Subject: Geared servo axis for our carton packers

We build carton packers with many small feed and indexing axes. For these we need a servo motor with a planetary gearbox built on, about 3,000 a year. The axes lie horizontally and needn't hold when the power is off. Safe stopping is the drive's job.

It belongs to our 400 W class: 2.88 Nm continuous at 1,200 rpm on the output, and 16 Nm peak. A pulley loads the shaft with 450 N radially at mid-length and 230 N axially. Bearings should last 10,000 hours at those loads and full speed. Play at the output may reach 20 arcminutes. The axis must know its position after a power cut, over at least 700 output turns.

It bolts to our existing plates by its front face only: pilot 40 h7 x 3, four M5 threads on a 52 mm circle, shaft 14 x 30 ending 34 mm from the face, key 5 x 5 x 25, M5 thread in the shaft's end.

Our cables are fixed too. Power comes from a 400 V inverter with a 600 V link, through an M23 plug with five contacts and earth. Signals use 100BASE-TX through a sealed RJ45 plug to IEC 60603-7, with two extra contacts for 24 V. Both outlets must turn by hand through at least 200 degrees and stay where they are set.

Axes stand side by side at 70 mm pitch, with the outlets then turned along the shaft. Behind the mounting face there is 265 mm, wherever the outlets point, before plugs. Overall height is at most 120 mm and mass at most 3 kg.

The hall reaches 40 °C, with carton dust and wet cleaning. We need IP64 with the plugs mated.

# The design

**What the shaft and the 70 mm pitch ask for**

I start with length. A direct-drive motor in this width would have to make 2.88 Nm itself. A 40 mm stack that fits the pitch gives about 0.6 Nm, so direct drive needs some 190 mm of stack, and with shields, encoder and outlets that overruns 265 mm. The gearbox has to multiply the torque by about five.

At 3:1 the motor must give 1.0 Nm, which adds 27 mm of stack and uses up the length I have left. At 10:1 a 72-tooth ring leaves a sun of eight teeth, and the motor would turn at 12,000 rpm. 5:1 puts it at 6,000 rpm and 0.6 Nm. With 96% assumed for one stage, 3.4 Nm at the motor gives 3.4 x 5 x 0.96 = 16.3 Nm.

So the layout is a 60 mm round gearbox, a 55 mm square motor behind it and the encoder last, all on one axis. A 70 mm gearbox would leave no gap at the pitch.

**A ring gear with room for its screws**

Sun, planets and ring have 18, 27 and 72 teeth. The ring's root diameter is 74.5 times the module. Module 0.7 leaves 3.9 mm of wall inside 60 mm, too little for a 5 mm screw-head pocket. Module 0.6 leaves 7.6 mm, so eight M2.5 screws fit.

At peak each mesh carries 3.4 Nm / 3 / 5.4 mm = 210 N. The Hertz pressure on the sun is 475 x √(210 / (9 x 10.8) x 2.5 / 1.5) = 900 MPa, so sun and planets are 16MnCr5, hobbed and case-hardened. The ring's hollow flanks see 450 MPa. It can be 42CrMo4 tube bought hardened and tempered and broached last, so no quench distorts the teeth.

I don't press the ring on the flange, because that would strain the teeth and the bearing seat. It slips on with 0.03 mm and a dowel clocks it. With 1.5 kN in each screw, friction holds 8 x 1,500 x 0.12 x 0.0265 = 38 Nm against 16.

The output shaft and planet cage are one piece of 42CrMo4, carried at both ends. The pulley load acts 29 mm ahead of the front bearing's middle, and the bearings are 31 mm apart. The front 6203 carries 450 x 60 / 31 = 871 N and the rear 6804 carries 421 N. With catalogue ratings of 9.95 and 4.0 kN that makes about 20,000 and 12,000 hours at 1,200 rpm. The 6203 is located and takes the axial load; the 6804 floats. Under the keyway 11 mm of shaft remain, and 16 Nm twists them with about 61 MPa.

The sun's 7 mm shank is pressed into the rotor shaft with 0.02 mm. That gives 198 MPa over 11.9 mm, which holds about 22 Nm against 3.4.

**Motor**

Nine tooth coils face six poles. The winding gives 0.46 Nm/A, so 1.4 A makes 0.64 Nm and 7.5 A makes 3.4 Nm. At 6,000 rpm the back-EMF is 0.46 / √3 x 628 = 167 V between lines, well inside a 400 V drive. Cogging repeats every 20 degrees; four magnet rows staggered by 5 degrees cancel it and cost 4% of flux.

Heat is 3 x 1.4² x 4.4 Ω = 26 W in cold copper, and about 34 W at 100 °C. The flux turns at 300 Hz, so I use M400-50A sheet: 0.24 kg at 59 W/kg is 14 W. The housing is shrunk on the stack with 0.06 mm to lead that heat out, and a pin clocks the stack in case the fit relaxes.

A cast pot would need draft along the whole stator seat. I take a sawn aluminium extrusion, bored through in one chucking, between two die-cast shields. Four M4 x 90 screws tie the three together. The volume justifies dies for the shields, encoder housing, cover and zinc box parts, with bearing seats, spigots and the swivel turned or bored after casting.

**Two outlets that turn**

Power leaves through a bought M23 elbow with 270 degrees of swing. The signal side needs a 45.5 mm board and a 21 mm jack. The encoder housing's 42 mm bore won't take that board flat, and an outlet there couldn't turn. So the board sits in a zinc box on a swivel above the encoder, with 230 degrees between stops. A tolerance ring gives 5 Nm of friction; about 80 N at the socket turns the box, and the weight of box and plug can't.

The encoder is a bought multiturn unit with 4,096 turns, on a 1:10 taper. That covers 819 output turns. There is no brake, and two power contacts stay empty.

**Wires at 600 V**

Eighteen coil ends have to reach three phases and a star point. Loose joints in the end turns would be hard to keep apart, so four copper strips stand on edge in a moulded ring. From a tab over the 1.5 mm wall and 4.8 mm down to the next strip is 6.3 mm of creepage. From U's first tab to the star's nearest tab it is only 3.8 mm, which has to be checked against IEC 60664-1 for the 600 V link before release. Each power lead has a loop behind the ring, so it can be crimped outside and the elbow can swivel. Four twisted pairs rise through the hollow swivel and are tied to the board.

**Building it**

The wound stator goes into the hot housing, then the rear shield goes on while its leads are drawn out. The sun is pressed into the rotor with a tube under the rear journal's shoulder, so no bearing carries the 6.2 kN. The rotor enters from the front. The front shield passes over the sun, with a thin sleeve guarding the seal lip. Encoder, connector and box follow.

The gearbox is built apart, slides onto the shield's spigot and is held by four countersunk M4 screws. These also let it come off for service. The encoder is reached by taking off the rear cover, the box and the encoder housing.

**Check against the brief**

- Peak 16 Nm: to be tested. The calculation gives 16.3 Nm, which leaves little for saturation at 7.5 A, hot magnets and seal drag. I must add up these losses before release; above 0.3 Nm the stack has to grow into the 25 mm of length left.
- 2.88 Nm at 1,200 rpm: to be tested. 0.64 Nm gives 3.1 Nm, and iron loss takes 0.1 Nm of it. Seal drag and the winding temperature in a 40 °C hall are open; a heat balance with hot magnets must first show that 1.4 A is enough.
- 400 W class: to be tested, together with the 2.88 Nm above. The brief sets this class at 2.88 Nm and 1,200 rpm, which is 2.88 Nm x 125.7 rad/s = 362 W at the output and takes 377 W at the rotor. So 400 W names the class and isn't a further demand on the shaft.
- Bearing life 10,000 h: met, 12,000 h at the 6804, the weaker of the output pair.
- Play 20 arcminutes: 15 by calculation, to be tested. 0.04 mm a mesh on a 13.5 mm orbit is 10, and the loosest needle fit adds 5. That leaves 0.02 mm at the orbit for tooth errors. The encoder doesn't see this play.
- Position over 700 turns: met, 819.
- Mounting face, M23 and RJ45: met, with pilot 40 h7 x 3, four M5 on 52 mm, shaft 14 x 30 ending at 34 mm, key 5 x 5 x 25, M5 end thread, places for five contacts and earth, of which the two for a brake stay empty, and two 24 V contacts.
- Outlets: swing met, 270 and 230 degrees against 200. The box stays where it is set, with 5 Nm of friction against 0.14 Nm of weight; how firmly the bought elbow does is to be tested. The elbow has its full swing only after the box is turned to the rear.
- Width at 70 mm pitch: met, 60 mm with the outlets in line.
- Length 265 mm: met, 240 mm with the box pointing straight back.
- Height 120 mm: met, 108.5 mm.
- Mass 3 kg: met on an estimate of 2.65 kg, 1.8 for the motor and 0.85 for the gearbox.
- IP64: to be tested. There are O-rings on the spigots and under both connector feet, lip seals on the shafts and gaskets on the box.

Three weak spots remain. Only 1.0 mm of housing stands between each tie hole and the stator bore, where the shrink fit pulls hardest, with 120 MPa or half the proof stress. The ring's screw pockets also leave 1.0 mm to the outside. And the ring's flanks are softer than the planets', so they will show wear first; how long the play then stays within 20 arcminutes is still to be worked out.

design.py (build123d, millimetres) builds the pieces and their assembly, and ends with product, the parts list, where each made piece names the folder of its shop programs. Its other words: bodies: what moves as one, the first standing still; joins: how the copies of a body hold; joints: a tree, each at 0 in the pose drawn; after: joints that move first; holds_by: the pair that keeps a setting, or hand, or load; stops: copies that meet at the end of a range; couples: gears, screws, belts and cables; cables: drawn only; order: each copy with the way it comes from, and how far; show: about six seconds of the product at work; stands: false if it is held, hung or bolted down; mounted: what a wall, door or bench holds; planet: wheels on a carrier; in_place: wound, tied or threaded where it sits; carries: the load of its use; yearly: how many are made in a year; spec: the ratings, loads, sizes and flows of such a product; drives: what moves each axis; tools: tool points with their payload. Part 1 of 3:

FILE: design.py
"""Servo gearmotor: a six-pole 55 mm synchronous motor, a 5:1 planetary stage, an M23 power elbow and an encoder interface box."""

from collections import namedtuple
from functools import cache
from math import acos, asin, atan2, copysign, cos, degrees, lcm, pi, radians, sin, tan

from build123d import *


# A turned shape: corners (diameter, z[, chamfer]) along its outside and its bore, and grooves (root diameter, z, width).
Turned = namedtuple("Turned", "outside inside grooves", defaults=((), ()))
UP = (Align.CENTER, Align.CENTER, Align.MIN)
DOWN = (Align.CENTER, Align.CENTER, Align.MAX)
QUARTERS = (0, 90, 180, 270)

# ---- Stations along the shaft, from the mounting face. Pieces on the shaft's line have their z along it and their y up.
AXIS_HEIGHT = 30
X_TIP, X_SHOULDER, X_PILOT = -34, -4, -3
X_RING, X_FRONT, X_HOUSING, X_REAR, X_ENCODER_HOUSING, X_COVER = 12, 47, 63, 120, 156, 191
RING_L, FRONT_L, HOUSING_L = X_FRONT - X_RING, X_HOUSING - X_FRONT, X_REAR - X_HOUSING
REAR_L, ENCODER_HOUSING_L, COVER_L = X_ENCODER_HOUSING - X_REAR, X_COVER - X_ENCODER_HOUSING, 4

# ---- Fits, castings and standard parts
SLIP = 0.03  # off a spigot
JOURNAL, KEY_PRESS = 0.006, 0.02  # k5 on a bearing's journal, P9 off a keyway
PIN_FIT = 0.02  # a pin's reamed hole is so much under size where it is pressed, and over size where it slips
STOCK = 0.5  # on cast faces that are machined
DRAFT, SHORT_DRAFT, CORE_DRAFT = 0.8, 1.5, 3
SWING = 100  # outside any turned face
CORD, CORD_GROOVE, CORD_DEPTH = 1, 1.5, 0.8  # O-rings on spigots, squeezed by 20%
FACE_RING = (19, 1.5)  # O-ring under each connector foot
FACE_GROOVE = (18.5, 22.5, 1.15)
LOCK_WASHER, LUG_T = (3.2, 6, 0.4), 0.6  # DIN 6798 for M3, pressed flat
CLEAR = {1.6: 1.8, 2: 2.4, 2.5: 2.9, 3: 3.4, 4: 4.3}
PITCH = {1.6: 0.35, 2: 0.4, 2.5: 0.45, 3: 0.5, 4: 0.7, 5: 0.8}
CAP_HEADS = {1.6: (3, 1.5), 2: (3.8, 1.5), 2.5: (4.5, 2), 3: (5.5, 2.5), 4: (7, 3)}  # ISO 4762: head, key
BEARINGS = {6203: (17, 40, 12, 24.4), 6804: (20, 32, 7, 23.8), 6001: (12, 28, 8, 17.1), 6000: (10, 26, 8, 15.1)}  # bore, outside, width, inner ring

# ---- Gear set: 1 + 72 / 18 = 5:1. At peak torque each mesh carries 210 N: 900 MPa on the sun's flanks, 450 on the ring's
MODULE, PRESSURE_ANGLE, THINNED = 0.6, 20, 0.02  # 0.04 of play a mesh: 10 arcminutes at the output
SUN_TEETH, PLANET_TEETH, RING_TEETH = 18, 27, 72
RATIO = 1 + RING_TEETH / SUN_TEETH
ORBIT = MODULE * (SUN_TEETH + PLANET_TEETH) / 2
PLANET_ANGLES = (180, 300, 60)
X_MESH, PLANET_W, RING_W, SUN_W = 29, 9, 10, 10.5
PIN_D, PIN_L, PIN_VENT, NEEDLE_D, NEEDLE_L = 5, 15.8, 3, 1.5, 8  # a ground roller to DIN 5402, within h5, carries each cage K 5 x 8 x 8
PIN_HOLE, RACE_D = PIN_D - PIN_FIT, PIN_D + 2 * NEEDLE_D + 0.01  # the race is 8 G6: the needles have 0.005 to 0.019 of play
WASHER_D, WASHER_BORE, WASHER_T, WASHER_SEAT = 11, 5.2, 0.5, 0.3  # each thrust washer lies in a recess of its planet that is deeper than the end play
RECESS_D, END_PLAY = WASHER_D + 0.1, 0.2
X_TEETH = X_MESH - RING_W / 2
PLANET_TIP, SUN_TIP, RING_TIP = MODULE * (PLANET_TEETH + 2), MODULE * (SUN_TEETH + 2), MODULE * (RING_TEETH - 2)
PLANET = Turned(
    [(PLANET_TIP, 0, 0.3), (PLANET_TIP, PLANET_W, 0.3)],
    [(RECESS_D, 0), (RECESS_D, WASHER_SEAT), (RACE_D, WASHER_SEAT, 0.2), (RACE_D, PLANET_W - WASHER_SEAT, 0.2), (RECESS_D, PLANET_W - WASHER_SEAT), (RECESS_D, PLANET_W)])

# ---- Gearbox. Its face is that of the 60 mm class: pilot 40 h7, four M5 on 52, shaft 14 x 30, key DIN 6885 A 5 x 5 x 25
BARREL_D, PILOT_D, MOUNT_PCD, MOUNT_THREAD, MOUNT_SINK = 60, 40, 52, 8, 6.2
SHAFT_D, SHAFT_THREAD, SHAFT_SINK = 14, 12.5, 7.5
KEY_W, KEY_L, KEY_DEPTH, X_KEY = 5, 25, 3, -19
# The ring slips onto the flange's spigot, so that neither its teeth nor the bearing seat are strained; a dowel clocks it and eight M2.5 draw it on
FLANGE_SEAT, X_FLANGE_END, X_FLANGE_GROOVE = 48, 22, 13.2
RING_SCREW_R, RING_SCREW_COUNT, RING_SCREW_L, X_RING_SCREW, RING_POCKET = 26.5, 8, 25, 32, 5
DOWEL_D, DOWEL_L, DOWEL_AT, DOWEL_HOLE = 3, 8, (0, 27), 5.5
# The motor's spigot is stepped: it centres on the larger seat, which the barrel screws pierce, and seals in the smaller one
SEAT_D, SEAL_SEAT, X_STEP = 52, 46, 38
X_OUTPUT_SEAL, X_OUTPUT_BEARING, X_CAGE_BEARING, SEAL_W, SHIM_T = -2.5, 4, 37.5, 5, 0.2  # 870 N on the 6203 at the rated shaft load: 20,000 hours at 1200 rpm
X_BEARING_BACK = X_OUTPUT_BEARING + BEARINGS[6203][2]
CAGE_D, CAGE_BORE, X_CAGE, X_CAGE_END = 38, 14.5, 19, 37  # the planet pins bottom in its front plate, and a washer behind it shuts them in
WINDOW_W, WINDOW_R, WINDOW_FLOOR, WINDOW_LEAD = 21.5, 3, 3, 0.6
WINDOW_H = PLANET_W + 2 * (WASHER_T - WASHER_SEAT) + END_PLAY
WAIST = [(CAGE_D, X_MESH - WINDOW_H / 2 - WINDOW_LEAD), (CAGE_D - 2 * WINDOW_LEAD, X_MESH - WINDOW_H / 2),
         (CAGE_D - 2 * WINDOW_LEAD, X_MESH + WINDOW_H / 2), (CAGE_D, X_MESH + WINDOW_H / 2 + WINDOW_LEAD)]  # its flanks lead the planets into their windows
X_CARRIER_END = X_CAGE_BEARING + BEARINGS[6804][2]
X_BARREL_SCREW, BARREL_SCREW_R, SUNK_HEAD = 41.5, 29.8, 8.96
FLANGE = Turned(
    [(PILOT_D, X_PILOT, 0.4), (PILOT_D, 0), (BARREL_D, 0, 0.5), (BARREL_D, X_RING, 0.2), (FLANGE_SEAT - SLIP, X_RING), (FLANGE_SEAT - SLIP, X_FLANGE_END, 0.8)],
    [(35, X_PILOT, 0.5), (35, X_OUTPUT_SEAL + SEAL_W), (33, X_OUTPUT_SEAL + SEAL_W), (33, X_OUTPUT_BEARING), (40, X_OUTPUT_BEARING), (40, X_FLANGE_END, 0.6)],
    [(42.5, X_BEARING_BACK, 1.85), (FLANGE_SEAT - 2 * CORD_DEPTH, X_FLANGE_GROOVE, CORD_GROOVE)])
RING = Turned(
    [(BARREL_D, 0, 0.3), (BARREL_D, RING_L, 0.3)],
    [(FLANGE_SEAT, 0, 0.5), (FLANGE_SEAT, X_TEETH - X_RING), (RING_TIP, X_TEETH - X_RING, 0.4), (RING_TIP, X_TEETH - X_RING + RING_W, 0.4), (SEAL_SEAT, X_TEETH - X_RING + RING_W),
     (SEAL_SEAT, X_STEP - X_RING, 0.5), (SEAT_D, X_STEP - X_RING), (SEAT_D, RING_L, 0.6)])
CARRIER = Turned(
    [(SHAFT_D, X_TIP, 0.8), (SHAFT_D, X_SHOULDER), (17 + JOURNAL, X_SHOULDER, 0.5), (17 + JOURNAL, X_BEARING_BACK), (22, X_BEARING_BACK), (22, X_CAGE),
     (CAGE_D, X_CAGE, 0.4), (CAGE_D, X_CAGE_END, 0.4), (20 + JOURNAL, X_CAGE_END), (20 + JOURNAL, X_CARRIER_END, 0.5)],
    [(0, X_TIP), (0, X_TEETH - 1), (CAGE_BORE, X_TEETH - 1), (CAGE_BORE, X_CARRIER_END, 0.5)],
    [(16.2, X_OUTPUT_BEARING - SHIM_T - 1.1, 1.1)])

# ---- Motor body
SQUARE, STATOR_D, SPIGOT_L, SPIGOT_GROOVE = 55, 50, 3.8, 1.1
HALF = SQUARE / 2
FRONT_CORNER, HOUSING_CORNER, REAR_CORNER, COVER_CORNER = (19.5, 1.2, 6), (20.5, 2, 3), (21.5, 1.5, 3), (20, 2.5, 2)  # relief, outer and inner radius
TIE_AT, TIE_L, TIE_SEAT, TIE_POCKET = (-23.5, 15.5), 90, 27, 8
PAD_TOP, PAD_SIDE, PAD_L, PAD_STOCK = 34.5, 21.5, 33, 0.8
POWER_AT, POWER_WAY = (136.5, -13), 17.5
BOX_PAD_TOP, BOX_PAD_SIDE = 32, -16
BOX_AT, BOX_WAY, BOX_ANGLE, BOX_SWING = (173, 13), 16, 142, 230
FOOT_W, FOOT_HOLES, FOOT_HOLE = 28, 22.6, 3.2
HOUSING_SCREW_AT, HOUSING_SCREW_SEAT, HOUSING_POCKET = (-13, 23.5), 25, 6.6
COVER_SCREWS = (47, 31)
ENCODER_SEAT, COVER_SEAT = 46, 44
X_SPIGOT, X_SPIGOT_GROOVE, X_SPIGOT_STEP, X_INPUT_SEAL = 34.5, 35.3, X_STEP + 0.3, 46.5
X_FRONT_BEARING, X_REAR_BEARING, SPRING_GAP = 53.5, 148, 1.5
HUB_Z, EARTH_R, SENSOR_R, SENSOR_ANGLE, SENSOR_WAY = 25, 18.5, 19, 50, 4  # the sensor's plug passes its way
X_STACK, STACK_STOP = 72.5, 49  # the stator stops on a shoulder of this bore
FRONT = Turned(
    [(SEAL_SEAT - 2 * SLIP, X_SPIGOT - X_FRONT, 0.3), (SEAL_SEAT - 2 * SLIP, X_SPIGOT_STEP - X_FRONT), (SEAT_D - SLIP, X_SPIGOT_STEP - X_FRONT, 0.4), (SEAT_D - SLIP, 0),
     (SWING, 0), (SWING, FRONT_L), (STATOR_D - SLIP, FRONT_L), (STATOR_D - SLIP, FRONT_L + SPIGOT_L, 0.4)],
    [(CAGE_D + 2, X_SPIGOT - X_FRONT), (CAGE_D + 2, X_CAGE_BEARING - X_FRONT), (32, X_CAGE_BEARING - X_FRONT, 0.4), (32, -2), (18, -2), (18, X_INPUT_SEAL - X_FRONT), (22, X_INPUT_SEAL - X_FRONT),
     (22, X_FRONT_BEARING - SPRING_GAP - X_FRONT, 0.4), (28, X_FRONT_BEARING - SPRING_GAP - X_FRONT), (28, FRONT_L, 0.5), (37, FRONT_L), (37, FRONT_L + SPIGOT_L)],
    [(SEAL_SEAT - 2 * CORD_DEPTH, X_SPIGOT_GROOVE - X_FRONT, CORD_GROOVE), (STATOR_D - 2 * CORD_DEPTH, FRONT_L + SPIGOT_GROOVE, CORD_GROOVE)])
HOUSING = Turned(
    [(SWING, 0), (SWING, HOUSING_L)],
    [(STATOR_D, 0, 0.4), (STATOR_D, SPIGOT_L + 1), (STACK_STOP, SPIGOT_L + 2), (STACK_STOP, X_STACK - X_HOUSING), (STATOR_D, X_STACK - X_HOUSING), (STATOR_D, HOUSING_L, 0.4)])
REAR = Turned(
    [(STATOR_D - SLIP, -SPIGOT_L, 0.4), (STATOR_D - SLIP, 0), (SWING, 0), (SWING, REAR_L), (ENCODER_SEAT - SLIP, REAR_L), (ENCODER_SEAT - SLIP, REAR_L + SPIGOT_L, 0.4)],
    [(26.8, -SPIGOT_L), (26.8, HUB_Z), (26, HUB_Z + 0.4), (26, REAR_L), (22, REAR_L), (22, REAR_L + SPIGOT_L, 0.4)],
    [(STATOR_D - 2 * CORD_DEPTH, -SPIGOT_GROOVE - CORD_GROOVE, CORD_GROOVE), (27.2, X_REAR_BEARING - X_REAR - 1.3, 1.3), (ENCODER_SEAT - 2 * CORD_DEPTH, REAR_L + SPIGOT_GROOVE, CORD_GROOVE)])
ENCODER_HOUSING = Turned(
    [(SWING, 0), (SWING, ENCODER_HOUSING_L)],
    [(ENCODER_SEAT, 0, 0.5), (ENCODER_SEAT, SPIGOT_L + 0.5), (42, SPIGOT_L + 0.5), (42, ENCODER_HOUSING_L - SPIGOT_L - 0.5), (COVER_SEAT, ENCODER_HOUSING_L - SPIGOT_L - 0.5), (COVER_SEAT, ENCODER_HOUSING_L, 0.5)])
COVER = Turned([(COVER_SEAT - SLIP, -SPIGOT_L, 0.4), (COVER_SEAT - SLIP, 0), (SWING, 0), (SWING, COVER_L + 1)], (), [(COVER_SEAT - 2 * CORD_DEPTH, -SPIGOT_GROOVE - CORD_GROOVE, CORD_GROOVE)])

# ---- Stator: nine tooth coils of 216 turns of 0.2 wire, three in parallel a phase, in star: 4.4 ohms, 0.46 Nm/A
SHEET, SHEETS = 0.5, 80
STACK_L = SHEET * SHEETS
SLOTS, STATOR_BORE, SHOE_R, YOKE_R, TOOTH_W, SLOT_MOUTH = 9, 31, 16.5, 22, 5, 2
SHRINK_FIT = 0.06  # 120 MPa beside the tie holes, half of the housing's proof stress; 0.015 of it is left at 100 C
CLOCK_D, CLOCK_L, CLOCK_ANGLE, X_CLOCK = 2, 4, 270, X_STACK + STACK_L - 3  # a pin in the housing's floor runs in a notch behind one tooth
COIL_ANGLES = [SENSOR_ANGLE + (k + 0.5) * 360 / SLOTS for k in range(SLOTS)]
LINER_T, FLAP_LAP, CAP_T, CAP_D, END_TURN = 0.2, 3, 3, 46.2, 3  # liners, flaps, caps and tape keep the wire 3 from iron and from the next phase
TAPE_T, TAPE_L = 0.2, CAP_T + END_TURN + 3
COIL_IN, COIL_OUT = (16.8, 5.6), (20.5, 6.2)  # radius and half width of a coil's two faces
COIL_L = STACK_L + 2 * (CAP_T + END_TURN)
X_COIL_END = X_STACK + STACK_L + CAP_T + END_TURN
SENSOR, SENSOR_FROM_EDGE, X_SENSOR = (2, 1.1, 38), 1.1, 105  # its double sleeve reaches past all live parts

BUS_T, BUS_H, CHANNEL_W, CHANNEL_H, CHANNEL_WALL, WIRING_T, WIRING_LEG, LEAD_ANGLE = 0.5, 2.2, 1.3, 7, 1.5, 1.2, 2.5, 10
BUS_R = {name: 10.3 + (CHANNEL_W + CHANNEL_WALL) * k for k, name in enumerate("WVUN")}
BUS_START = {**{phase: COIL_ANGLES[2 + k] + LEAD_ANGLE for k, phase in enumerate("UVW")}, "N": COIL_ANGLES[0] - LEAD_ANGLE}  # where each ring's first tab stands
COIL_TAB, LEAD_TAB, TAB_H, FORK_DEPTH = (2.4, 0.6), (3.4, 1.3), CHANNEL_H + 2.5, 1.6  # width of a tab and of its fork
CHANNEL_OFFSET, LEAD_D, COLLAR = 0.3, 1.7, (3.8, 1.5)  # a coil's lead rises outside the strip; a collar of the cover grips each phase lead
WIRING_IN, WIRING_OUT = BUS_R["W"] + CHANNEL_OFFSET - CHANNEL_W / 2 - 1.1, BUS_R["N"] + CHANNEL_OFFSET + CHANNEL_W / 2 + 1.1
LID_Z, LID_T, LID_LAP, GUARD_L = TAB_H - CHANNEL_H + 0.5, 1, 3, 15  # the cover's tube keeps the leads off the shaft
X_WIRING = X_COIL_END + WIRING_LEG
X_BUS = X_WIRING + WIRING_T
X_LID = X_BUS + CHANNEL_H

# ---- Rotor: six poles, a magnetic gap of 0.75, 0.25 kg cm2
POLES, CORE_D, CORE_BORE, MAGNET_T, MAGNET_ARC, MAGNET_ROWS, BANDAGE_T = 6, 24.5, 14, 2.5, 52, 4, 0.25
ROW_SKEW = 360 / lcm(SLOTS, POLES) / MAGNET_ROWS  # the rows are staggered over one period of the cogging, which cancels it
CORE_PRESS, BALANCE_D, BALANCE_T, BALANCE_BORE = 0.015, 24, 3, 13.99  # 200 MPa in the sheets; the balance ring holds the stack against the collar
BALANCE_RING = Turned([(BALANCE_D, 0, 0.3), (BALANCE_D, BALANCE_T, 0.3)], [(BALANCE_BORE, 0, 0.3), (BALANCE_BORE, BALANCE_T, 0.3)])
X_ROTOR, SHANK_D, SHANK_L, SHANK_PRESS = 38, 7, 13, 0.02
X_TAPER, TAPER_D, TAPER_L, TAPER = 158.5, 8, 10, 1 / 10
ROTOR_L = X_TAPER + TAPER_L - X_ROTOR
SUN_NECK = X_ROTOR - X_TEETH
SUN = Turned([(SUN_TIP, 0, 0.4), (SUN_TIP, SUN_W, 0.3), (9, SUN_W), (9, SUN_NECK), (SHANK_D + SHANK_PRESS, SUN_NECK), (SHANK_D + SHANK_PRESS, SUN_NECK + SHANK_L, 0.6)])
ROTOR = Turned(
    [(12 + JOURNAL, 0, 0.6), (12 + JOURNAL, X_FRONT_BEARING + 8 - X_ROTOR), (16.5, X_FRONT_BEARING + 8 - X_ROTOR, 0.3), (16.5, X_STACK - X_ROTOR), (CORE_BORE + CORE_PRESS, X_STACK - X_ROTOR),
     (CORE_BORE + CORE_PRESS, X_STACK + STACK_L + BALANCE_T - X_ROTOR), (13, X_STACK + STACK_L + BALANCE_T + 2 - X_ROTOR), (13, X_REAR_BEARING - X_ROTOR), (10 + JOURNAL, X_REAR_BEARING - X_ROTOR),
     (10 + JOURNAL, X_TAPER - X_ROTOR, 0.4), (TAPER_D, X_TAPER - X_ROTOR), (TAPER_D - TAPER * TAPER_L, ROTOR_L, 0.3)],
    [(SHANK_D, 0, 0.5), (SHANK_D, SHANK_L + 2), (0, SHANK_L + 2), (0, ROTOR_L)],
    [(9.6, X_ENCODER_HOUSING - X_ROTOR, 1.1)])

# ---- Encoder
X_ENCODER, ENCODER_D, ENCODER_L, ENCODER_FLANGE, ENCODER_SCREW_R, ENCODER_SHELF = X_ENCODER_HOUSING + SPIGOT_L, 37, 22, 3, 17, 8
HUB_D, HUB_L = 12, 14
ENCODER_PLUG_AT, SENSOR_PLUG_AT = (BOX_AT[0] + 1.5, 9), (BOX_AT[0] - 3.5, 13.5)  # the encoder passes the sensor's pair on to its own socket

# ---- Power connector: M23 x 1, from its pad, with the mouth toward -x
POWER_FLANGE, POWER_NECK, POWER_AXIS, POWER_TOP = 3, 12.5, 24.5, 42
ELBOW_D, ELBOW_FRONT, ELBOW_BACK, ELBOW_BORE, BARREL_L = 27, 22.5, 14, 20, 18.5
CONTACT_D, CONTACT_L, CONTACT_R, CONTACT_BACK = 2, 25.5, 5.9, 14.5
CONTACT_ANGLES = {"U": 36, "V": 108, "W": 180}  # earth in the middle; the two cavities for a brake stay empty

# ---- Interface box, from the pad at its swivel, with x toward the socket
BOX_W, BOX_WALL, BOX_NOSE, BOX_FLUTE, BOX_END, BOX_LEDGE = 30, 2, -18.5, -9.5, 52, 59
FOOT_T, BASE_Z, KEEL_Z, RIM_Z, SEAM_Z, LIP_TOP, EAR_Z, LEDGE_Z, BOX_TOP = 4, 7.5, 6.5, 12, 12.8, 14, 15.7, 20, 46.5
CHEEK_Y, CHEEK_TOP = 13.2, 15  # the seam steps up beside the ledge
NOSE_ROWS = ((SEAM_Z, BOX_NOSE), (24, -18.2), (35, -17.2), (BOX_TOP, -15.2))
EAR_SCREWS, LEDGE_SCREWS, LEDGE_SEAT = [(-13.4, -12.2), (-13.4, 12.2)], [(55.5, -10.5), (55.5, 10.5)], 9.2
SWIVEL_D, SWIVEL_PLAY, SWIVEL_BORE, SWIVEL_GROOVE, HUB_TOP, NECK_TOP = 16, 0.06, 10, 14.3, 16.8, 19.2
FRICTION_GROOVE, FRICTION_STRIP, FRICTION_WAVES = (14.5, 8.5, 5.2), 0.2, 12  # for a tolerance ring: 3 kN on the bore, 5 Nm of friction
STOP_IN, STOP_OUT, STOP_ARC, STOP_H = 9.9, 12.4, 30, 1.7  # the base's dog and the foot's lug
FOOT = Turned([(SWING, 0), (SWING, BASE_Z), (SWIVEL_D - SWIVEL_PLAY, BASE_Z), (SWIVEL_D - SWIVEL_PLAY, NECK_TOP, 0.4)], [(SWIVEL_BORE, 0), (SWIVEL_BORE, NECK_TOP)],
              [(SWIVEL_D - 2 * CORD_DEPTH, SWIVEL_GROOVE, CORD_GROOVE), (15.2, HUB_TOP + 0.1, 1.1), FRICTION_GROOVE])
GASKET_T, GASKET_ROOM = 1, 0.8
SHROUD_W, SHROUD_H, SHROUD_R, SHROUD_L, SHROUD_WALL, SHROUD_SEAT, SHROUD_Z, SHROUD_LUG = 22, 24, 5, 15.5, 1.4, 51, 32.5, 9
SHROUD_FLOOR, SHROUD_SCREWS, SHROUD_SCREW_SEAT, END_WALL, SHROUD_PLAY = 3.7, 17.1, 2, 47.2, 0.15  # the screws' heads lie under the floor
JACK, JACK_WINDOW = (21, 16, 13.2), (16.6, 13.8, 1.2)  # RJ45, IEC 60603-7, with two more contacts for 24 V
JACK_PINS, JACK_HOLES = 17.25, ((10.89, 11.43, 3.25), (13.94, 15.49, 1.63))  # its first row of pins; its pegs and shield legs: behind the mouth, apart, hole
JACK_MOUTH = SHROUD_SEAT + SHROUD_FLOOR  # flush with the shroud's floor
BOARD_SLIDE = JACK_MOUTH - END_WALL + 0.4  # the board rises into the hood, and slides forward so far to put the jack through the wall
BOARD_X, BOARD_W, BOARD_R, BOARD_T = (1, END_WALL - 0.7), 24, 2, 1.6
BOARD_Z = SHROUD_Z - JACK[2] / 2 - BOARD_T
BOARD_SCREWS, BOARD_HOLE = [(22, -9), (22, 9)], 2.2  # their plated holes bond the cable's screen to the hood
TIE_X, TIE_SPAN, TIE_HOLE, STRAP, PAIR_D = 6, 7.6, 2.2, (1.8, 0.8), 1.2  # a cable tie holds the harness to the board
PLUG_T, PLUG_L, PLUG_GRIP, SOCKET, SOCKET_X = 2, 5, 0.08, (10, 2.9, 4.25), 17.5  # JST SH, 1 mm pitch; the socket lies under the board and opens toward the swivel

# ---- Labels, left blank
FILM, RATING_LABEL, X_RATING = 0.2, (62, 33), 87.5
WARNING_SIDE, WARNING_AT, HANDLING_LABEL, HANDLING_AT = 22, (134.5, -12.3), (8, 8), (148.5, 2)


# ---- Sketches


def polar(r, angle):
    return r * cos(radians(angle)), r * sin(radians(angle))


def spun(point, angle):
    """A corner turned about the origin; its radius stays."""
    c, s = polar(1, angle)
    return (point[0] * c - point[1] * s, point[0] * s + point[1] * c, *point[2:])


def level(z):
    return Plane.XY.offset(z)


def outline(corners, plane=Plane.XY):
    """A face through corners (x, y[, radius]), counter-clockwise."""
    with BuildSketch(plane) as sketch:
        Polygon(*[corner[:2] for corner in corners], align=None)
        for x, y, radius in (corner for corner in corners if len(corner) == 3):
            fillet(sketch.vertices().sort_by_distance((x, y, 0))[0], radius)
    return sketch.sketch


def inset(corners, by):
    """The same corners with every side moved inward; no radius falls under 0.4."""
    moved = []
    for before, corner, after in zip(corners[-1:] + corners[:-1], corners, corners[1:] + corners[:1]):
        coming, going = (Vector(corner[:2]) - Vector(before[:2])).normalized(), (Vector(after[:2]) - Vector(corner[:2])).normalized()
        mitre = (coming + going) * (by / (1 + coming.dot(going)))
        moved.append((corner[0] - mitre.Y, corner[1] + mitre.X, *(max(r - copysign(1, coming.cross(going).Z) * by, 0.4) for r in corner[2:])))
    return moved


def drafted(corners, wide, narrow, angle=DRAFT):
    """The two ends of a prism that has its full outline at z = wide and its draft toward z = narrow."""
    return [outline(corners, level(wide)), outline(inset(corners, abs(narrow - wide) * tan(radians(angle))), level(narrow))]


def oblong(x0, x1, y0, y1, radius):
    return [(x0, y0, radius), (x1, y0, radius), (x1, y1, radius), (x0, y1, radius)]


def centred(width, height, radius):
    return oblong(-width / 2, width / 2, -height / 2, height / 2, radius)


def relieved(relief, outer, inner, quarters=QUARTERS):
    """The motor's square with its corners relieved."""
    return [spun(corner, angle) for angle in quarters for corner in ((HALF, relief, outer), (relief, relief, inner), (relief, HALF, outer))]


def sector(inner, outer, start, end, plane=Plane.XY):
    with BuildSketch(plane) as sketch:
        with BuildLine():
            near, far = CenterArc((0, 0), inner, start, end - start), CenterArc((0, 0), outer, start, end - start)
            Line(near @ 0, far @ 0)
            Line(near @ 1, far @ 1)
        make_face()
    return sketch.sketch


def arc_slot(r, width, start, sweep, plane):
    with BuildSketch(plane) as sketch:
        with BuildLine(mode=Mode.PRIVATE):
            middle = CenterArc((0, 0), r, start, sweep)
        SlotArc(middle, width)
    return sketch.sketch


def contours(shape):
    """The outside and the bore of a turned shape as points (diameter, z), with the chamfers cut."""
    bore = list(shape.inside) or [(0, shape.outside[0][1]), (0, shape.outside[-1][1])]
    ring, cut = list(shape.outside) + bore[::-1], []
    for before, corner, after in zip(ring[-1:] + ring[:-1], ring, ring[1:] + ring[:1]):
        here = Vector(corner[0] / 2, corner[1])
        ends = [here + (Vector(d / 2, z) - here).normalized() * corner[2] for d, z, *_ in (before, after)] if corner[2:] else [here]
        cut.append([(2 * end.X, end.Y) for end in ends])
    return sum(cut[:len(shape.outside)], []), sum(cut[len(shape.outside):], [])[::-1]


def half_section(shape):
    """The face that is revolved about z to give a turned shape."""
    outside, bore = contours(shape)
    with BuildSketch(Plane.XZ) as sketch:
        Polygon(*[(d / 2, z) for d, z in outside + bore[::-1]], align=None)
        for root, z, width in shape.grooves:
            lands = [a[0] for side in (outside, bore) for a, b in zip(side, side[1:]) if a[1] < z + width / 2 < b[1]]
            land = min(lands, key=lambda d: abs(d - root))
            with Locations((land / 2, z + width / 2)):
                Rectangle(abs(land - root), width, mode=Mode.SUBTRACT)
    return sketch.sketch


def solid_section(*corners):
    return half_section(Turned(corners))


def flank(teeth, root, tip, thinned):
    """Points (radius, angle from the tooth's middle) up one involute flank, which runs radially under the base circle."""
    pitch = MODULE * teeth / 2
    base = pitch * cos(radians(PRESSURE_ANGLE))
    involute = lambda r: tan(acos(min(base / r, 1))) - acos(min(base / r, 1))
    radii = ([root] if root < base else []) + [max(root, base), pitch, tip]
    return [(r, degrees((pi * MODULE / 2 - thinned) / (2 * pitch) + involute(pitch) - involute(r))) for r in radii]


def gear(teeth, inner=False):
    """The face of a spur gear with a tooth on +x, or the toothed hole of a ring gear with a gap there."""
    pitch = MODULE * teeth / 2
    side = flank(teeth, pitch - 1.2 * MODULE, pitch + 1.25 * MODULE, -THINNED) if inner else flank(teeth, pitch - 1.2 * MODULE, pitch + 1.1 * MODULE, THINNED)
    edges = []
    for k in range(teeth):
        middle, following = 360 * k / teeth, 360 * (k + 1) / teeth
        rising, falling = ([polar(r, middle + hand * angle) for r, angle in side] for hand in (-1, 1))
        for points in (rising, falling):
            edges += [Edge.make_three_point_arc(*points[-3:])] + [Edge.make_line(*points[:2])] * (len(points) == 4)
        edges += [Edge.make_line(rising[-1], falling[-1]), Edge.make_line(falling[0], polar(side[0][0], following - side[0][1]))]
    return Face(Wire(edges))


def tap_hole(d, thread):
    """The drilled depth under so much thread."""
    return thread + 1.6 * PITCH[d]


def pad_plane(top, at, station):
    """The face of a connector pad, in the casting that begins at that station."""
    return Plane((at[1], top, at[0] - station), (1, 0, 0), (0, 1, 0))


def radial_plane(r, angle, z):
    return Plane((*polar(r, angle), z), (0, 0, 1), (*polar(1, angle), 0))


TIE_SCREWS = [spun(TIE_AT, angle) for angle in QUARTERS]
HOUSING_SCREWS = [spun(HOUSING_SCREW_AT, angle) for angle in (0, 180)]
RING_SCREWS = [polar(RING_SCREW_R, 360 * (k + 0.5) / RING_SCREW_COUNT) for k in range(RING_SCREW_COUNT)]
THREAD = {"ring": 5.8, "barrel": 7.3, "tie": 7.2, "pad": 7.4, "housing": 6, "encoder": 6, "earth": 6.2, "cover": 7, "rotor": 9, "ledge": 5.1, "board": 5.2}  # lengths


# ---- Gearbox


def make_output_flange():
    with BuildPart() as part:
        revolve(half_section(FLANGE), Axis.Z)
        with Locations(Plane((0, 0, 0), z_dir=(0, 0, -1))), PolarLocations(MOUNT_PCD / 2, 4, 45):
            CounterSinkHole(5 / 2, MOUNT_SINK / 2, depth=tap_hole(5, MOUNT_THREAD), counter_sink_angle=90)
        with Locations(*[(*at, X_RING) for at in RING_SCREWS]):
            Hole(2.5 / 2, tap_hole(2.5, THREAD["ring"]))
        with Locations((*DOWEL_AT, X_RING)):
            Hole((DOWEL_D - PIN_FIT) / 2, DOWEL_HOLE)
    return part.part


def make_ring_housing():
    with BuildPart() as part:
        revolve(half_section(RING), Axis.Z)
        with Locations(*[radial_plane(BARREL_D / 2, angle, X_BARREL_SCREW - X_RING) for angle in QUARTERS]):
            CounterSinkHole(CLEAR[4] / 2, SUNK_HEAD / 2 + BARREL_D / 2 - BARREL_SCREW_R, depth=5, counter_sink_angle=90)
        with Locations(*[(*at, RING_L) for at in RING_SCREWS]):
            CounterBoreHole(CLEAR[2.5] / 2, RING_POCKET / 2, X_FRONT - X_RING_SCREW)
        with Locations(DOWEL_AT):
            Hole((DOWEL_D + PIN_FIT) / 2, DOWEL_HOLE)
        extrude(gear(RING_TEETH, inner=True), RING_L, dir=(0, 0, 1), mode=Mode.SUBTRACT)
    return part.part


def make_carrier_shaft():
    with BuildPart() as part:
        revolve(half_section(CARRIER), Axis.Z)
        revolve(outline([(d / 2, z) for d, z in WAIST[::-1]], Plane.XZ), Axis.Z, mode=Mode.SUBTRACT)
        for angle in PLANET_ANGLES:
            extrude(outline(centred(WINDOW_H, WINDOW_W, WINDOW_R), radial_plane(WINDOW_FLOOR, angle, X_MESH)), CAGE_D / 2, mode=Mode.SUBTRACT)
        with Locations(*[(*polar(ORBIT, angle), X_CAGE_END) for angle in PLANET_ANGLES]):
            CounterSinkHole(PIN_HOLE / 2, PIN_D / 2 + 0.3, depth=PIN_L, counter_sink_angle=90)
            Hole(PIN_VENT / 2, X_CAGE_END - X_CAGE)
        with BuildSketch(radial_plane(SHAFT_D / 2 - KEY_DEPTH, PLANET_ANGLES[0], X_KEY)):
            SlotOverall(KEY_L + 0.2, KEY_W - KEY_PRESS)
        extrude(amount=KEY_W, mode=Mode.SUBTRACT)
        with Locations(Plane((0, 0, X_TIP), z_dir=(0, 0, -1))):  # end hole M5, after DIN 332
            CounterSinkHole(5 / 2, SHAFT_SINK / 2, depth=tap_hole(5, SHAFT_THREAD), counter_sink_angle=90)
    return part.part


def make_planet():
    with BuildPart() as part:
        revolve(half_section(PLANET), Axis.Z)
        extrude(gear(PLANET_TEETH), PLANET_W, dir=(0, 0, 1), mode=Mode.INTERSECT)
    return part.part


def make_sun_pinion():
    with BuildPart() as part:
        revolve(half_section(SUN), Axis.Z)
        extrude(gear(SUN_TEETH), SUN_NECK + SHANK_L, dir=(0, 0, 1), mode=Mode.INTERSECT)
    return part.part


def make_washer(bore, d, thickness):
    with BuildPart() as part:
        Cylinder(d / 2, thickness, align=UP)
        Hole(bore / 2)
    return part.part


def make_thrust_washer():
    return make_washer(WASHER_BORE, WASHER_D, WASHER_T)


# ---- Motor housings


@cache
def front_shield_casting():
    nose, step, floor = (x - X_FRONT - STOCK for x in (X_SPIGOT, X_SPIGOT_STEP, X_CAGE_BEARING))
    tail, web = FRONT_L + SPIGOT_L + STOCK, -2 - STOCK
    with BuildPart() as part:
        loft(drafted(relieved(*FRONT_CORNER), FRONT_L + STOCK, -STOCK, 1.2), ruled=True)
        revolve(solid_section((SEAL_SEAT + 0.7, nose), (SEAL_SEAT + 1.1, step), (SEAT_D + 0.7, step), (SEAT_D + 1.3, 0), (STATOR_D + 1.2, FRONT_L), (STATOR_D + 0.8, tail)), Axis.Z)
        revolve(solid_section((CAGE_D + 1.3, nose), (CAGE_D + 0.9, floor), (31.3, floor), (30.5, web), (16.8, web), (17.2, 0), (20.6, 0), (21.2, 5.5), (26.4, 5.5), (27.4, tail)), Axis.Z, mode=Mode.SUBTRACT)
        # Cored from the motor's side round the bearing hub, and from the gear side between the barrel screws
        revolve(outline([(17.9, 3, 1.2), (21.9, 3, 1.2), (22.7, tail), (13, tail), (13, FRONT_L + STOCK), (17.2, FRONT_L + STOCK)], Plane.XZ), Axis.Z, mode=Mode.SUBTRACT)
        for angle in QUARTERS:
            loft([arc_slot(19.2, width, angle + 16, 58, level(z)) for width, z in ((3.4, nose), (2.4, 0.5))], ruled=True, mode=Mode.SUBTRACT)
    return part.part


def make_front_shield():
    with BuildPart() as part:
        add(front_shield_casting())
        revolve(half_section(FRONT), Axis.Z, mode=Mode.INTERSECT)
        with Locations(*[(*at, FRONT_L) for at in TIE_SCREWS]):
            Hole(4 / 2, tap_hole(4, THREAD["tie"]))
        with Locations(*[radial_plane(SEAT_D / 2, angle, X_BARREL_SCREW - X_FRONT) for angle in QUARTERS]):
            Hole(4 / 2, tap_hole(4, THREAD["barrel"]))
    return part.part


def make_stator_housing():
    with BuildPart() as part:
        extrude(outline(relieved(*HOUSING_CORNER)), HOUSING_L)
        with Locations(*TIE_SCREWS):
            Hole(CLEAR[4] / 2)
        revolve(half_section(HOUSING), Axis.Z, mode=Mode.INTERSECT)
        with Locations(radial_plane(HALF, CLOCK_ANGLE, X_CLOCK - X_HOUSING)):
            Hole((CLOCK_D - PIN_FIT) / 2, CLOCK_L)
    return part.part


def cable_core(top, at, station, d, length):
    """The side core that forms the way from a connector pad down into its casting, and a lead for each of the pad's holes."""
    with BuildPart() as part:
        with Locations(pad_plane(top + 2, at, station)):
            Box(FOOT_W, FOOT_W, 30, align=UP)
            Cone(d / 2 - length * tan(radians(2)), d / 2, length, align=DOWN)
            with GridLocations(FOOT_HOLES, FOOT_HOLES, 2, 2):
                Cone(0.85, 1.25, 10, align=DOWN)
    return part.part


def power_way():
    with BuildPart() as part:  # flattened on one side, to keep a wall between the sealed room and the tie screw's hole
        add(cable_core(PAD_TOP, POWER_AT, X_REAR, POWER_WAY, 32))
        split(bisect_by=Plane((TIE_AT[0] + 4, TIE_AT[1], 0), z_dir=(*polar(1, 10), 0)), keep=Keep.TOP)
        add(cable_core(PAD_TOP, POWER_AT, X_REAR, POWER_WAY, 9))
    return part.part


def signal_way():
    return cable_core(BOX_PAD_TOP, BOX_AT, X_ENCODER_HOUSING, BOX_WAY, 28)


@cache
def rear_shield_casting():
    nose, tail, back = -SPIGOT_L - STOCK, REAR_L + SPIGOT_L + STOCK, REAR_L + STOCK
    with BuildPart() as room:  # round the bearing hub, with four ribs for the earth and encoder screws
        revolve(outline([(0, nose), (22.7, nose), (21.6, 35, 1.2), (17, 35, 1.2), (16.4, HUB_Z, 0.8), (12.7, HUB_Z), (12.2, REAR_L - STOCK), (10.7, REAR_L - STOCK), (10.4, tail), (0, tail)], Plane.XZ), Axis.Z)
        for angle in QUARTERS:
            loft(drafted([spun(corner, angle) for corner in oblong(14, 25, -4, 4, 1)], REAR_L, HUB_Z, CORE_DRAFT), ruled=True, mode=Mode.SUBTRACT)
    with BuildPart() as part:
        body = relieved(*REAR_CORNER)
        far_side = [body[0], (PAD_SIDE, REAR_CORNER[0], REAR_CORNER[2]), (PAD_SIDE, PAD_TOP + PAD_STOCK, 2.5)]
        loft(drafted([*far_side, (-HALF, PAD_TOP + PAD_STOCK, 1.2), *body[6:]], -STOCK, back), ruled=True)
        loft(drafted(oblong(-35, BOX_PAD_SIDE - 0.3, TIE_AT[1] + 3, 40, 1.5), back, PAD_L, CORE_DRAFT), ruled=True, mode=Mode.SUBTRACT)
        for pocket, floor in (([(1.2, 24.4, 2.5), (9, 24.4, 2), (15.2, 31.6, 2), (1.2, 31.6, 2.5)], 4), (oblong(-9.8, -4.4, 24.2, 31.6, 2), 27)):  # core the pad
            loft(drafted(pocket, back, floor, 2.2), ruled=True, mode=Mode.SUBTRACT)
        revolve(solid_section((STATOR_D + 0.8, nose), (STATOR_D + 1.2, 0), (ENCODER_SEAT + 1.2, REAR_L), (ENCODER_SEAT + 0.8, tail)), Axis.Z)
        for angle in QUARTERS:  # pockets for the tie screws' heads; the two under the pad keep a roof
            x, y, half = *TIE_AT, TIE_POCKET / 2 + 0.3
            pocket = oblong(x - (half if angle == 270 else 8), x + half, y - half, y + (half if angle == 0 else 10), 1.5)
            pocket[:2] = (*pocket[0][:2], half - 0.3 if angle == 270 else 1.5), (*pocket[1][:2], half)
            loft(drafted([spun(corner, angle) for corner in pocket], back, TIE_SEAT, CORE_DRAFT), ruled=True, mode=Mode.SUBTRACT)
        for x, y in TIE_SCREWS:  # the corners are cored: a lead at both ends of each tie hole, and a pocket across from it
            with Locations((x, y, -STOCK)):
                Cone(1.9, 1.3, 11.5, align=UP, mode=Mode.SUBTRACT)
            with Locations((x, y, TIE_SEAT)):
                Cone(1.3, 1.9, 11.5, align=DOWN, mode=Mode.SUBTRACT)
        for at, r, deep in (((-17.8, 22.5), 2.2, 7.5), ((-23.5, -15.5), 2.2, 16), ((16.3, -23.3), 2.7, 23), ((23.5, 15.5), 2.2, 16)):
            with Locations((*at, -STOCK)):
                Cone(r, r - 0.9, deep, align=UP, mode=Mode.SUBTRACT)
        with Locations(*[(*at, back) for at in HOUSING_SCREWS]):
            Cone(0.85, 1.2, 6.5, align=DOWN, mode=Mode.SUBTRACT)
        with Locations((-23.5, -15.5, back), (23.5, 15.5, back)):
            Cone(1.3, 2.2, 16, align=DOWN, mode=Mode.SUBTRACT)
        add([room.part, power_way()], mode=Mode.SUBTRACT)
    return part.part


def make_rear_shield():
    with BuildPart() as part:
        add(rear_shield_casting())
        revolve(half_section(REAR), Axis.Z, mode=Mode.INTERSECT)
        pad = pad_plane(PAD_TOP, POWER_AT, X_REAR)
        split(bisect_by=pad, keep=Keep.BOTTOM)
        with Locations(pad), GridLocations(FOOT_HOLES, FOOT_HOLES, 2, 2):
            Hole(3 / 2, tap_hole(3, THREAD["pad"]))
        with Locations(*[(*at, TIE_SEAT) for at in TIE_SCREWS]):
            Cylinder(CLEAR[4] / 2, TIE_SEAT, align=DOWN, mode=Mode.SUBTRACT)
        with Locations(*[(*at, REAR_L) for at in HOUSING_SCREWS]):
            Hole(3 / 2, tap_hole(3, THREAD["housing"]))
        with Locations(level(REAR_L + SPIGOT_L)):
            with PolarLocations(ENCODER_SCREW_R, 2, 90):
                Hole(3 / 2, tap_hole(3, THREAD["encoder"]))
            with Locations(polar(SENSOR_R, SENSOR_ANGLE)):
                Hole(SENSOR_WAY / 2, 7)
        with Locations((-EARTH_R, 0, HUB_Z)):
            Hole(3 / 2, tap_hole(3, THREAD["earth"]))
    return part.part


@cache
def encoder_housing_casting():
    back = ENCODER_HOUSING_L + STOCK
    with BuildPart() as part:
        top = [(HALF, BOX_PAD_TOP + PAD_STOCK, 1.5), (BOX_PAD_SIDE, BOX_PAD_TOP + PAD_STOCK, 2.5), (BOX_PAD_SIDE, 21.5, 1.5), (-23.5, 21.5, 2), (-HALF, 19.8, 1.5)]
        loft(drafted(top + relieved(*HOUSING_CORNER, quarters=(180, 270)), -STOCK, back), ruled=True)
        revolve(solid_section((ENCODER_SEAT - 0.8, -STOCK), (COVER_SEAT - 1.2, back)), Axis.Z, mode=Mode.SUBTRACT)
        for angle in (0, 180):  # pockets for the screws' heads; the one under the pad keeps a roof
            x, y, half = *HOUSING_SCREW_AT, HOUSING_POCKET / 2 + 0.3
            pocket = oblong(x - 9.5, x + half, y - half, y + (8 if angle else half), 1.5)
            pocket[1] = (*pocket[1][:2], half)
            loft(drafted([spun(corner, angle) for corner in pocket], back, HOUSING_SCREW_SEAT, CORE_DRAFT), ruled=True, mode=Mode.SUBTRACT)
        corner = oblong(14.5, 22, 18.6, 25.6, 2.8)
        loft(drafted(oblong(-8, -1, 24, 30.2, 2.2), -STOCK, 29, 2), ruled=True, mode=Mode.SUBTRACT)  # the pad is cored
        for pocket, mouth, floor in ((corner, -STOCK, 7), (oblong(5.2, 12.5, 24, 30.2, 2.2), -STOCK, 7), (corner, back, 27), (oblong(5.2, 12.5, 23.2, 26.2, 1.4), back, 27.5)):
            loft(drafted(pocket, mouth, floor, 3.5), ruled=True, mode=Mode.SUBTRACT)
        with Locations(level(-STOCK)), Locations((-22.5, 15.5), (-22.5, -15.5), (22.5, -15.5), (-15.5, -22.5)):  # and so are the corners
            Cone(2.7, 1.8, 23, align=UP, mode=Mode.SUBTRACT)
        with Locations((-15.5, -22.5, back)):
            Cone(1.8, 2.4, 8, align=DOWN, mode=Mode.SUBTRACT)
        with Locations(level(back)), GridLocations(*COVER_SCREWS, 2, 2):
            Cone(0.85, 1.2, 7.5, align=DOWN, mode=Mode.SUBTRACT)
        with Locations((*HOUSING_SCREWS[1], -STOCK)):
            Cone(1.6, 1.1, 9.5, align=UP, mode=Mode.SUBTRACT)
        with Locations((*HOUSING_SCREWS[1], HOUSING_SCREW_SEAT)):
            Cone(1.1, 1.6, 9.5, align=DOWN, mode=Mode.SUBTRACT)
        add(signal_way(), mode=Mode.SUBTRACT)
    return part.part


def make_encoder_housing():
    with BuildPart() as part:
        add(encoder_housing_casting())
        revolve(half_section(ENCODER_HOUSING), Axis.Z, mode=Mode.INTERSECT)
        pad = pad_plane(BOX_PAD_TOP, BOX_AT, X_ENCODER_HOUSING)
        split(bisect_by=pad, keep=Keep.BOTTOM)
        with Locations(pad), GridLocations(FOOT_HOLES, FOOT_HOLES, 2, 2):
            Hole(3 / 2, tap_hole(3, THREAD["pad"]))
        with Locations(*[(*at, HOUSING_SCREW_SEAT) for at in HOUSING_SCREWS]):
            Cylinder(CLEAR[3] / 2, HOUSING_SCREW_SEAT, align=DOWN, mode=Mode.SUBTRACT)
        with Locations(level(ENCODER_HOUSING_L)), GridLocations(*COVER_SCREWS, 2, 2):
            Hole(3 / 2, tap_hole(3, THREAD["cover"]))
    return part.part


@cache
def rear_cover_casting():
    nose = -SPIGOT_L - STOCK
    with BuildPart() as part:
        loft(drafted(inset([(HALF, HALF, 2.5), *relieved(*COVER_CORNER, quarters=QUARTERS[1:])], 0.3), -STOCK, COVER_L, CORE_DRAFT), ruled=True)
        fillet(part.edges().group_by(Axis.Z)[-1], 0.8)
        revolve(solid_section((COVER_SEAT + 0.8, nose), (COVER_SEAT + 1.2, 0)), Axis.Z)
        revolve(outline([(0, nose), (19.2, nose), (18.7, 1.5, 1.5), (0, 1.5)], Plane.XZ), Axis.Z, mode=Mode.SUBTRACT)
    return part.part


def make_rear_cover():
    with BuildPart() as part:
        add(rear_cover_casting())
        revolve(half_section(COVER), Axis.Z, mode=Mode.INTERSECT)
        with GridLocations(*COVER_SCREWS, 2, 2):
            Hole(CLEAR[3] / 2)
    return part.part


# ---- Stator and rotor


@cache
def slot(lined=0.0):
    """The slot after the tooth on +x, less a lining of that thickness."""
    pitch = 360 / SLOTS
    with BuildSketch() as sketch:
        apex = Vector(polar((TOOTH_W / 2 + lined) / sin(radians(pitch / 2)), pitch / 2))
        Polygon(apex, apex + polar(STATOR_D, 0), apex + polar(STATOR_D, pitch), align=None)
        Circle(YOKE_R - lined, mode=Mode.INTERSECT)
        Circle(SHOE_R + lined, mode=Mode.SUBTRACT)
        fillet(sketch.vertices(), 0.5 - lined)
    return sketch.sketch


@cache
def slots():
    """All slots, with their mouths."""
    with BuildSketch() as sketch:
        with PolarLocations(0, SLOTS):
            add(slot())
        with PolarLocations(SHOE_R - 0.5, SLOTS, 180 / SLOTS):
            Rectangle(2.4, SLOT_MOUTH)
    return sketch.sketch


def clock_notch():
    root, half = HALF - CLOCK_L - 0.2, CLOCK_D / 2 + 0.05
    return outline(oblong(root, STATOR_D / 2 + 0.6, -half, half, 0.25))


def make_stator_lamination():
    with BuildPart() as part:
        with BuildSketch():
            Circle((STATOR_D + SHRINK_FIT) / 2)
            Circle(STATOR_BORE / 2, mode=Mode.SUBTRACT)
            add(slots(), mode=Mode.SUBTRACT)
            add(clock_notch(), mode=Mode.SUBTRACT)
        extrude(amount=SHEET)
    return part.part


def make_end_cap():
    bore, top = STATOR_BORE / 2 + 0.1, CAP_T + 1.7
    with BuildPart() as part:  # a plate with a guard on each shoe
        with BuildSketch():
            Circle(CAP_D / 2)
            Circle(bore, mode=Mode.SUBTRACT)
            add(slots(), mode=Mode.SUBTRACT)
        extrude(amount=CAP_T)
        for k in range(SLOTS):
            loft([arc_slot((bore + COIL_IN[0]) / 2, width, 360 * k / SLOTS - 6, 12, level(z)) for width, z in ((1, CAP_T), (0.9, top))], ruled=True)
    return part.part

def flap():
    """The edge of a liner that is folded round the wound coil on +x: up its flank from the shoe, and back over its outer face."""
    slope = (COIL_OUT[1] - COIL_IN[1]) / (COIL_OUT[0] - COIL_IN[0])
    edge = lambda x, proud=0: (x, COIL_IN[1] + slope * (x - COIL_IN[0]) + proud)
    root, back, end = SHOE_R - 0.8, COIL_OUT[0] + LINER_T, COIL_OUT[1] - FLAP_LAP
    return outline([edge(root), COIL_OUT, (COIL_OUT[0], end), (back, end), edge(back, LINER_T), edge(root, LINER_T)])


def make_slot_liner():
    middle = Plane((0, 0, 0), z_dir=(*polar(1, 180 / SLOTS + 90), 0))
    with BuildPart() as part:
        with BuildSketch():
            add(slot())
            add(slot(LINER_T), mode=Mode.SUBTRACT)
            with PolarLocations(SHOE_R, 1, 180 / SLOTS):
                Rectangle(2, 0.3, mode=Mode.SUBTRACT)
        extrude(amount=STACK_L / 2 + CAP_T, both=True)
        folded = extrude(flap(), COIL_L / 2, both=True)
        mirror(folded, middle)
    return part.part


def make_end_turn_tape():
    cap, turns = CAP_D / 2, YOKE_R - LINER_T
    with BuildPart() as part:  # laps over the cap's rim
        revolve(outline([(cap, 0), (cap + TAPE_T, 0), (cap + TAPE_T, CAP_T + TAPE_T), (turns + TAPE_T, CAP_T + TAPE_T), (turns + TAPE_T, TAPE_L), (turns, TAPE_L), (turns, CAP_T), (cap, CAP_T)],
                        Plane.XZ), Axis.Z)
    return part.part


def make_coil():
    with BuildPart() as part:
        loft([outline(centred(2 * half, COIL_L, END_TURN), Plane.YZ.offset(r)) for r, half in (COIL_IN, COIL_OUT)], ruled=True)
        Box(STATOR_D, TOOTH_W + 2 * LINER_T, STACK_L + 2 * CAP_T, mode=Mode.SUBTRACT)
    return part.part


def sensor_notch(wide, narrow):
    return drafted([spun(corner, SENSOR_ANGLE) for corner in oblong(BUS_R["N"] + 0.2, YOKE_R + 2, -1.2, 1.2, 0.5)], wide, narrow, 0.6)


def coil_leads():
    """For each end of each coil: the angle of its lead, and its bus ring."""
    return [(angle + hand * LEAD_ANGLE, bus) for k, angle in enumerate(COIL_ANGLES) for hand, bus in ((1, "VWU"[k % 3]), (-1, "N"))]


def make_wiring_ring():
    top, lean = WIRING_T + CHANNEL_H, 0.08
    with BuildPart() as part:
        revolve(outline([(WIRING_IN, 0), (WIRING_OUT, 0), (WIRING_OUT - lean, top), (WIRING_IN + lean, top)], Plane.XZ), Axis.Z)
        for r in BUS_R.values():
            inner, outer = (r + CHANNEL_OFFSET + hand * CHANNEL_W / 2 for hand in (-1, 1))
            revolve(outline([(inner, WIRING_T), (outer, WIRING_T), (outer + lean, top), (inner - lean, top)], Plane.XZ), Axis.Z, mode=Mode.SUBTRACT)
        with Locations(*[polar(BUS_R[bus] + CHANNEL_OFFSET, angle) for angle, bus in coil_leads()]):
            Hole(CHANNEL_W / 2 - 0.1)
        loft(sensor_notch(top, 0), ruled=True, mode=Mode.SUBTRACT)
        for angle in COIL_ANGLES:  # a leg on each coil
            loft(drafted([spun(corner, angle) for corner in oblong(COIL_IN[0], COIL_OUT[0], -1.6, 1.6, 0.5)], 0, -WIRING_LEG, 1), ruled=True)
    return part.part


def make_wiring_cover():
    top, inner, outer = LID_Z + LID_T, WIRING_IN - 0.1, WIRING_OUT + 0.1
    with BuildPart() as part:  # its skirts lap over both walls of the wiring ring
        revolve(outline([(inner - 1, -LID_LAP), (inner - 0.1, -LID_LAP), (inner, LID_Z), (outer - 1, LID_Z), (outer - 0.9, 0), (outer, 0), (outer + 0.05, -LID_LAP), (outer + 0.95, -LID_LAP),
                         (outer + 1.05, top), (inner + 0.05, top), (inner - 0.1, GUARD_L), (inner - 0.95, GUARD_L), (inner - 1.1, top)], Plane.XZ), Axis.Z)
        with Locations(*[(*polar(BUS_R[phase], BUS_START[phase]), top) for phase in "UVW"]):
            Cone(COLLAR[0] / 2, COLLAR[0] / 2 - 0.1, COLLAR[1], align=UP)
            Hole(LEAD_D / 2, LID_T + COLLAR[1])
        loft(sensor_notch(-LID_LAP, top), ruled=True, mode=Mode.SUBTRACT)
    return part.part


def bus_tabs(name):
    """A bus ring's tabs, one for each of its coils: how far along the strip, how wide, and the fork's width. A phase's first fork takes its lead too."""
    kinds = [COIL_TAB] * SLOTS if name == "N" else [LEAD_TAB, COIL_TAB, COIL_TAB]
    return [(kinds[0][0] / 2 + 2 * pi * BUS_R[name] * k / len(kinds), *kind) for k, kind in enumerate(kinds)]


def make_bus_ring(name):
    r, tabs = BUS_R[name], bus_tabs(name)
    strip = lambda start, end, z=0: sector(r - BUS_T / 2, r + BUS_T / 2, degrees(start / r), degrees(end / r), level(z))
    with BuildPart() as part:
        extrude(strip(0, tabs[-1][0] + tabs[-1][1] / 2), BUS_H)
        for along, width, fork in tabs:
            extrude(strip(along - width / 2, along + width / 2), TAB_H)
            extrude(strip(along - fork / 2, along + fork / 2, TAB_H - FORK_DEPTH), FORK_DEPTH, mode=Mode.SUBTRACT)
    return part.part


def make_rotor_shaft():
    with BuildPart() as part:
        revolve(half_section(ROTOR), Axis.Z)
        with Locations((0, 0, ROTOR_L)):
            CounterSinkHole(3 / 2, 2, depth=tap_hole(3, THREAD["rotor"]), counter_sink_angle=90)
    return part.part


def make_rotor_lamination():
    with BuildPart() as part:
        with BuildSketch():
            Circle(CORE_D / 2)
            with PolarLocations(CORE_D / 2, POLES, 180 / POLES):  # nibs that space the magnets
                RectangleRounded(1.6, 1.6, 0.3)
            Circle(CORE_BORE / 2, mode=Mode.SUBTRACT)
        extrude(amount=SHEET)
    return part.part


def make_balance_ring():
    with BuildPart() as part:
        revolve(half_section(BALANCE_RING), Axis.Z)
    return part.part


def make_magnet():
    with BuildPart() as part:
        extrude(sector(CORE_D / 2, CORE_D / 2 + MAGNET_T, -MAGNET_ARC / 2, MAGNET_ARC / 2), STACK_L / MAGNET_ROWS)
    return part.part


# ---- Encoder


def make_encoder_body():
    with BuildPart() as part:
        revolve(half_section(Turned([(22 - SLIP, -1.5, 0.3), (22 - SLIP, 0), (ENCODER_D, 0), (ENCODER_D, ENCODER_L, 1)], [(HUB_D + 0.2, -1.5), (HUB_D + 0.2, ENCODER_L)])), Axis.Z)
        with BuildSketch(level(ENCODER_FLANGE)), PolarLocations(ENCODER_SCREW_R + 2, 2, 90):
            SlotCenterToCenter(4, 6.5)
        extrude(amount=ENCODER_L, mode=Mode.SUBTRACT)
        with PolarLocations(ENCODER_SCREW_R, 2, 90):
            Cylinder(3.5, ENCODER_FLANGE, align=UP)
            Hole(CLEAR[3] / 2)
        with Locations(pad_plane(ENCODER_SHELF, ENCODER_PLUG_AT, X_ENCODER)):  # a shelf with the two keyed sockets
            with Locations((4.5, 0)):
                Box(14, 18, 12, align=UP, mode=Mode.SUBTRACT)
        for poles, at in ((8, ENCODER_PLUG_AT), (2, SENSOR_PLUG_AT)):
            extrude(plug_face(poles, pad_plane(ENCODER_SHELF, at, X_ENCODER), 90, PLUG_GRIP), -3, mode=Mode.SUBTRACT)
    return part.part


def make_encoder_hub():
    deep = TAPER_L + 1
    with BuildPart() as part:
        revolve(half_section(Turned([(HUB_D, 0.5), (HUB_D, HUB_L)], [(TAPER_D - TAPER * 0.5, 0.5), (TAPER_D - TAPER * deep, deep), (CLEAR[3], deep), (CLEAR[3], HUB_L)])), Axis.Z)
    return part.part


def plug_face(poles, plane=Plane.XY, turn=0, tight=0.0):
    """A signal plug's section, keyed by one cut corner; a socket is so much narrower."""
    x, y = (poles + 1 - tight) / 2, PLUG_T / 2
    return outline([spun(corner, turn) for corner in ((-x, -y), (x, -y), (x, y - 0.8), (x - 0.8, y), (-x, y))], plane)


def make_plug(poles):
    with BuildPart() as part:
        extrude(plug_face(poles), PLUG_L)
    return part.part


def make_signal_socket():
    with BuildPart() as part:
        Box(*SOCKET, align=UP)
        extrude(plug_face(8, level(1), tight=PLUG_GRIP), SOCKET[2], mode=Mode.SUBTRACT)
    return part.part


def make_jack():
    with BuildPart() as part:
        Box(*JACK, align=(Align.MAX, Align.CENTER, Align.MIN))
        fillet(part.edges().filter_by(Axis.X), 0.5)
        with BuildSketch(Plane.YZ):
            for z, width, height in ((5.3, 11.9, 6.9), (9.4, 6.3, 1.6), (10.8, 4.1, 1.6)):
                with Locations((0, z)):
                    Rectangle(width, height)
        extrude(amount=-13, mode=Mode.SUBTRACT)
    return part.part


def make_cable_tie():
    """As drawn tight over the board, whose underside is z = 0, and under the harness."""
    width, strap = STRAP
    inside = oblong((strap - TIE_SPAN) / 2, (TIE_SPAN - strap) / 2, -PAIR_D, BOARD_T, 0.1)
    with BuildPart() as part:
        extrude(outline(inset(inside, -strap), Plane.YZ), width / 2, both=True)
        with Locations((0, TIE_SPAN / 2, -PAIR_D)):  # its head
            Box(3.4, 3.2, 2.6, align=DOWN)
        extrude(outline(inside, Plane.YZ), width / 2, both=True, mode=Mode.SUBTRACT)
    return part.part


# ---- Power connector


def face_groove(z=0):
    """The section of the groove for a foot's O-ring."""
    inner, outer, deep = FACE_GROOVE
    return half_section(Turned([(outer + 0.2, z), (outer, deep)], [(inner - 0.2, z), (inner, deep)]))
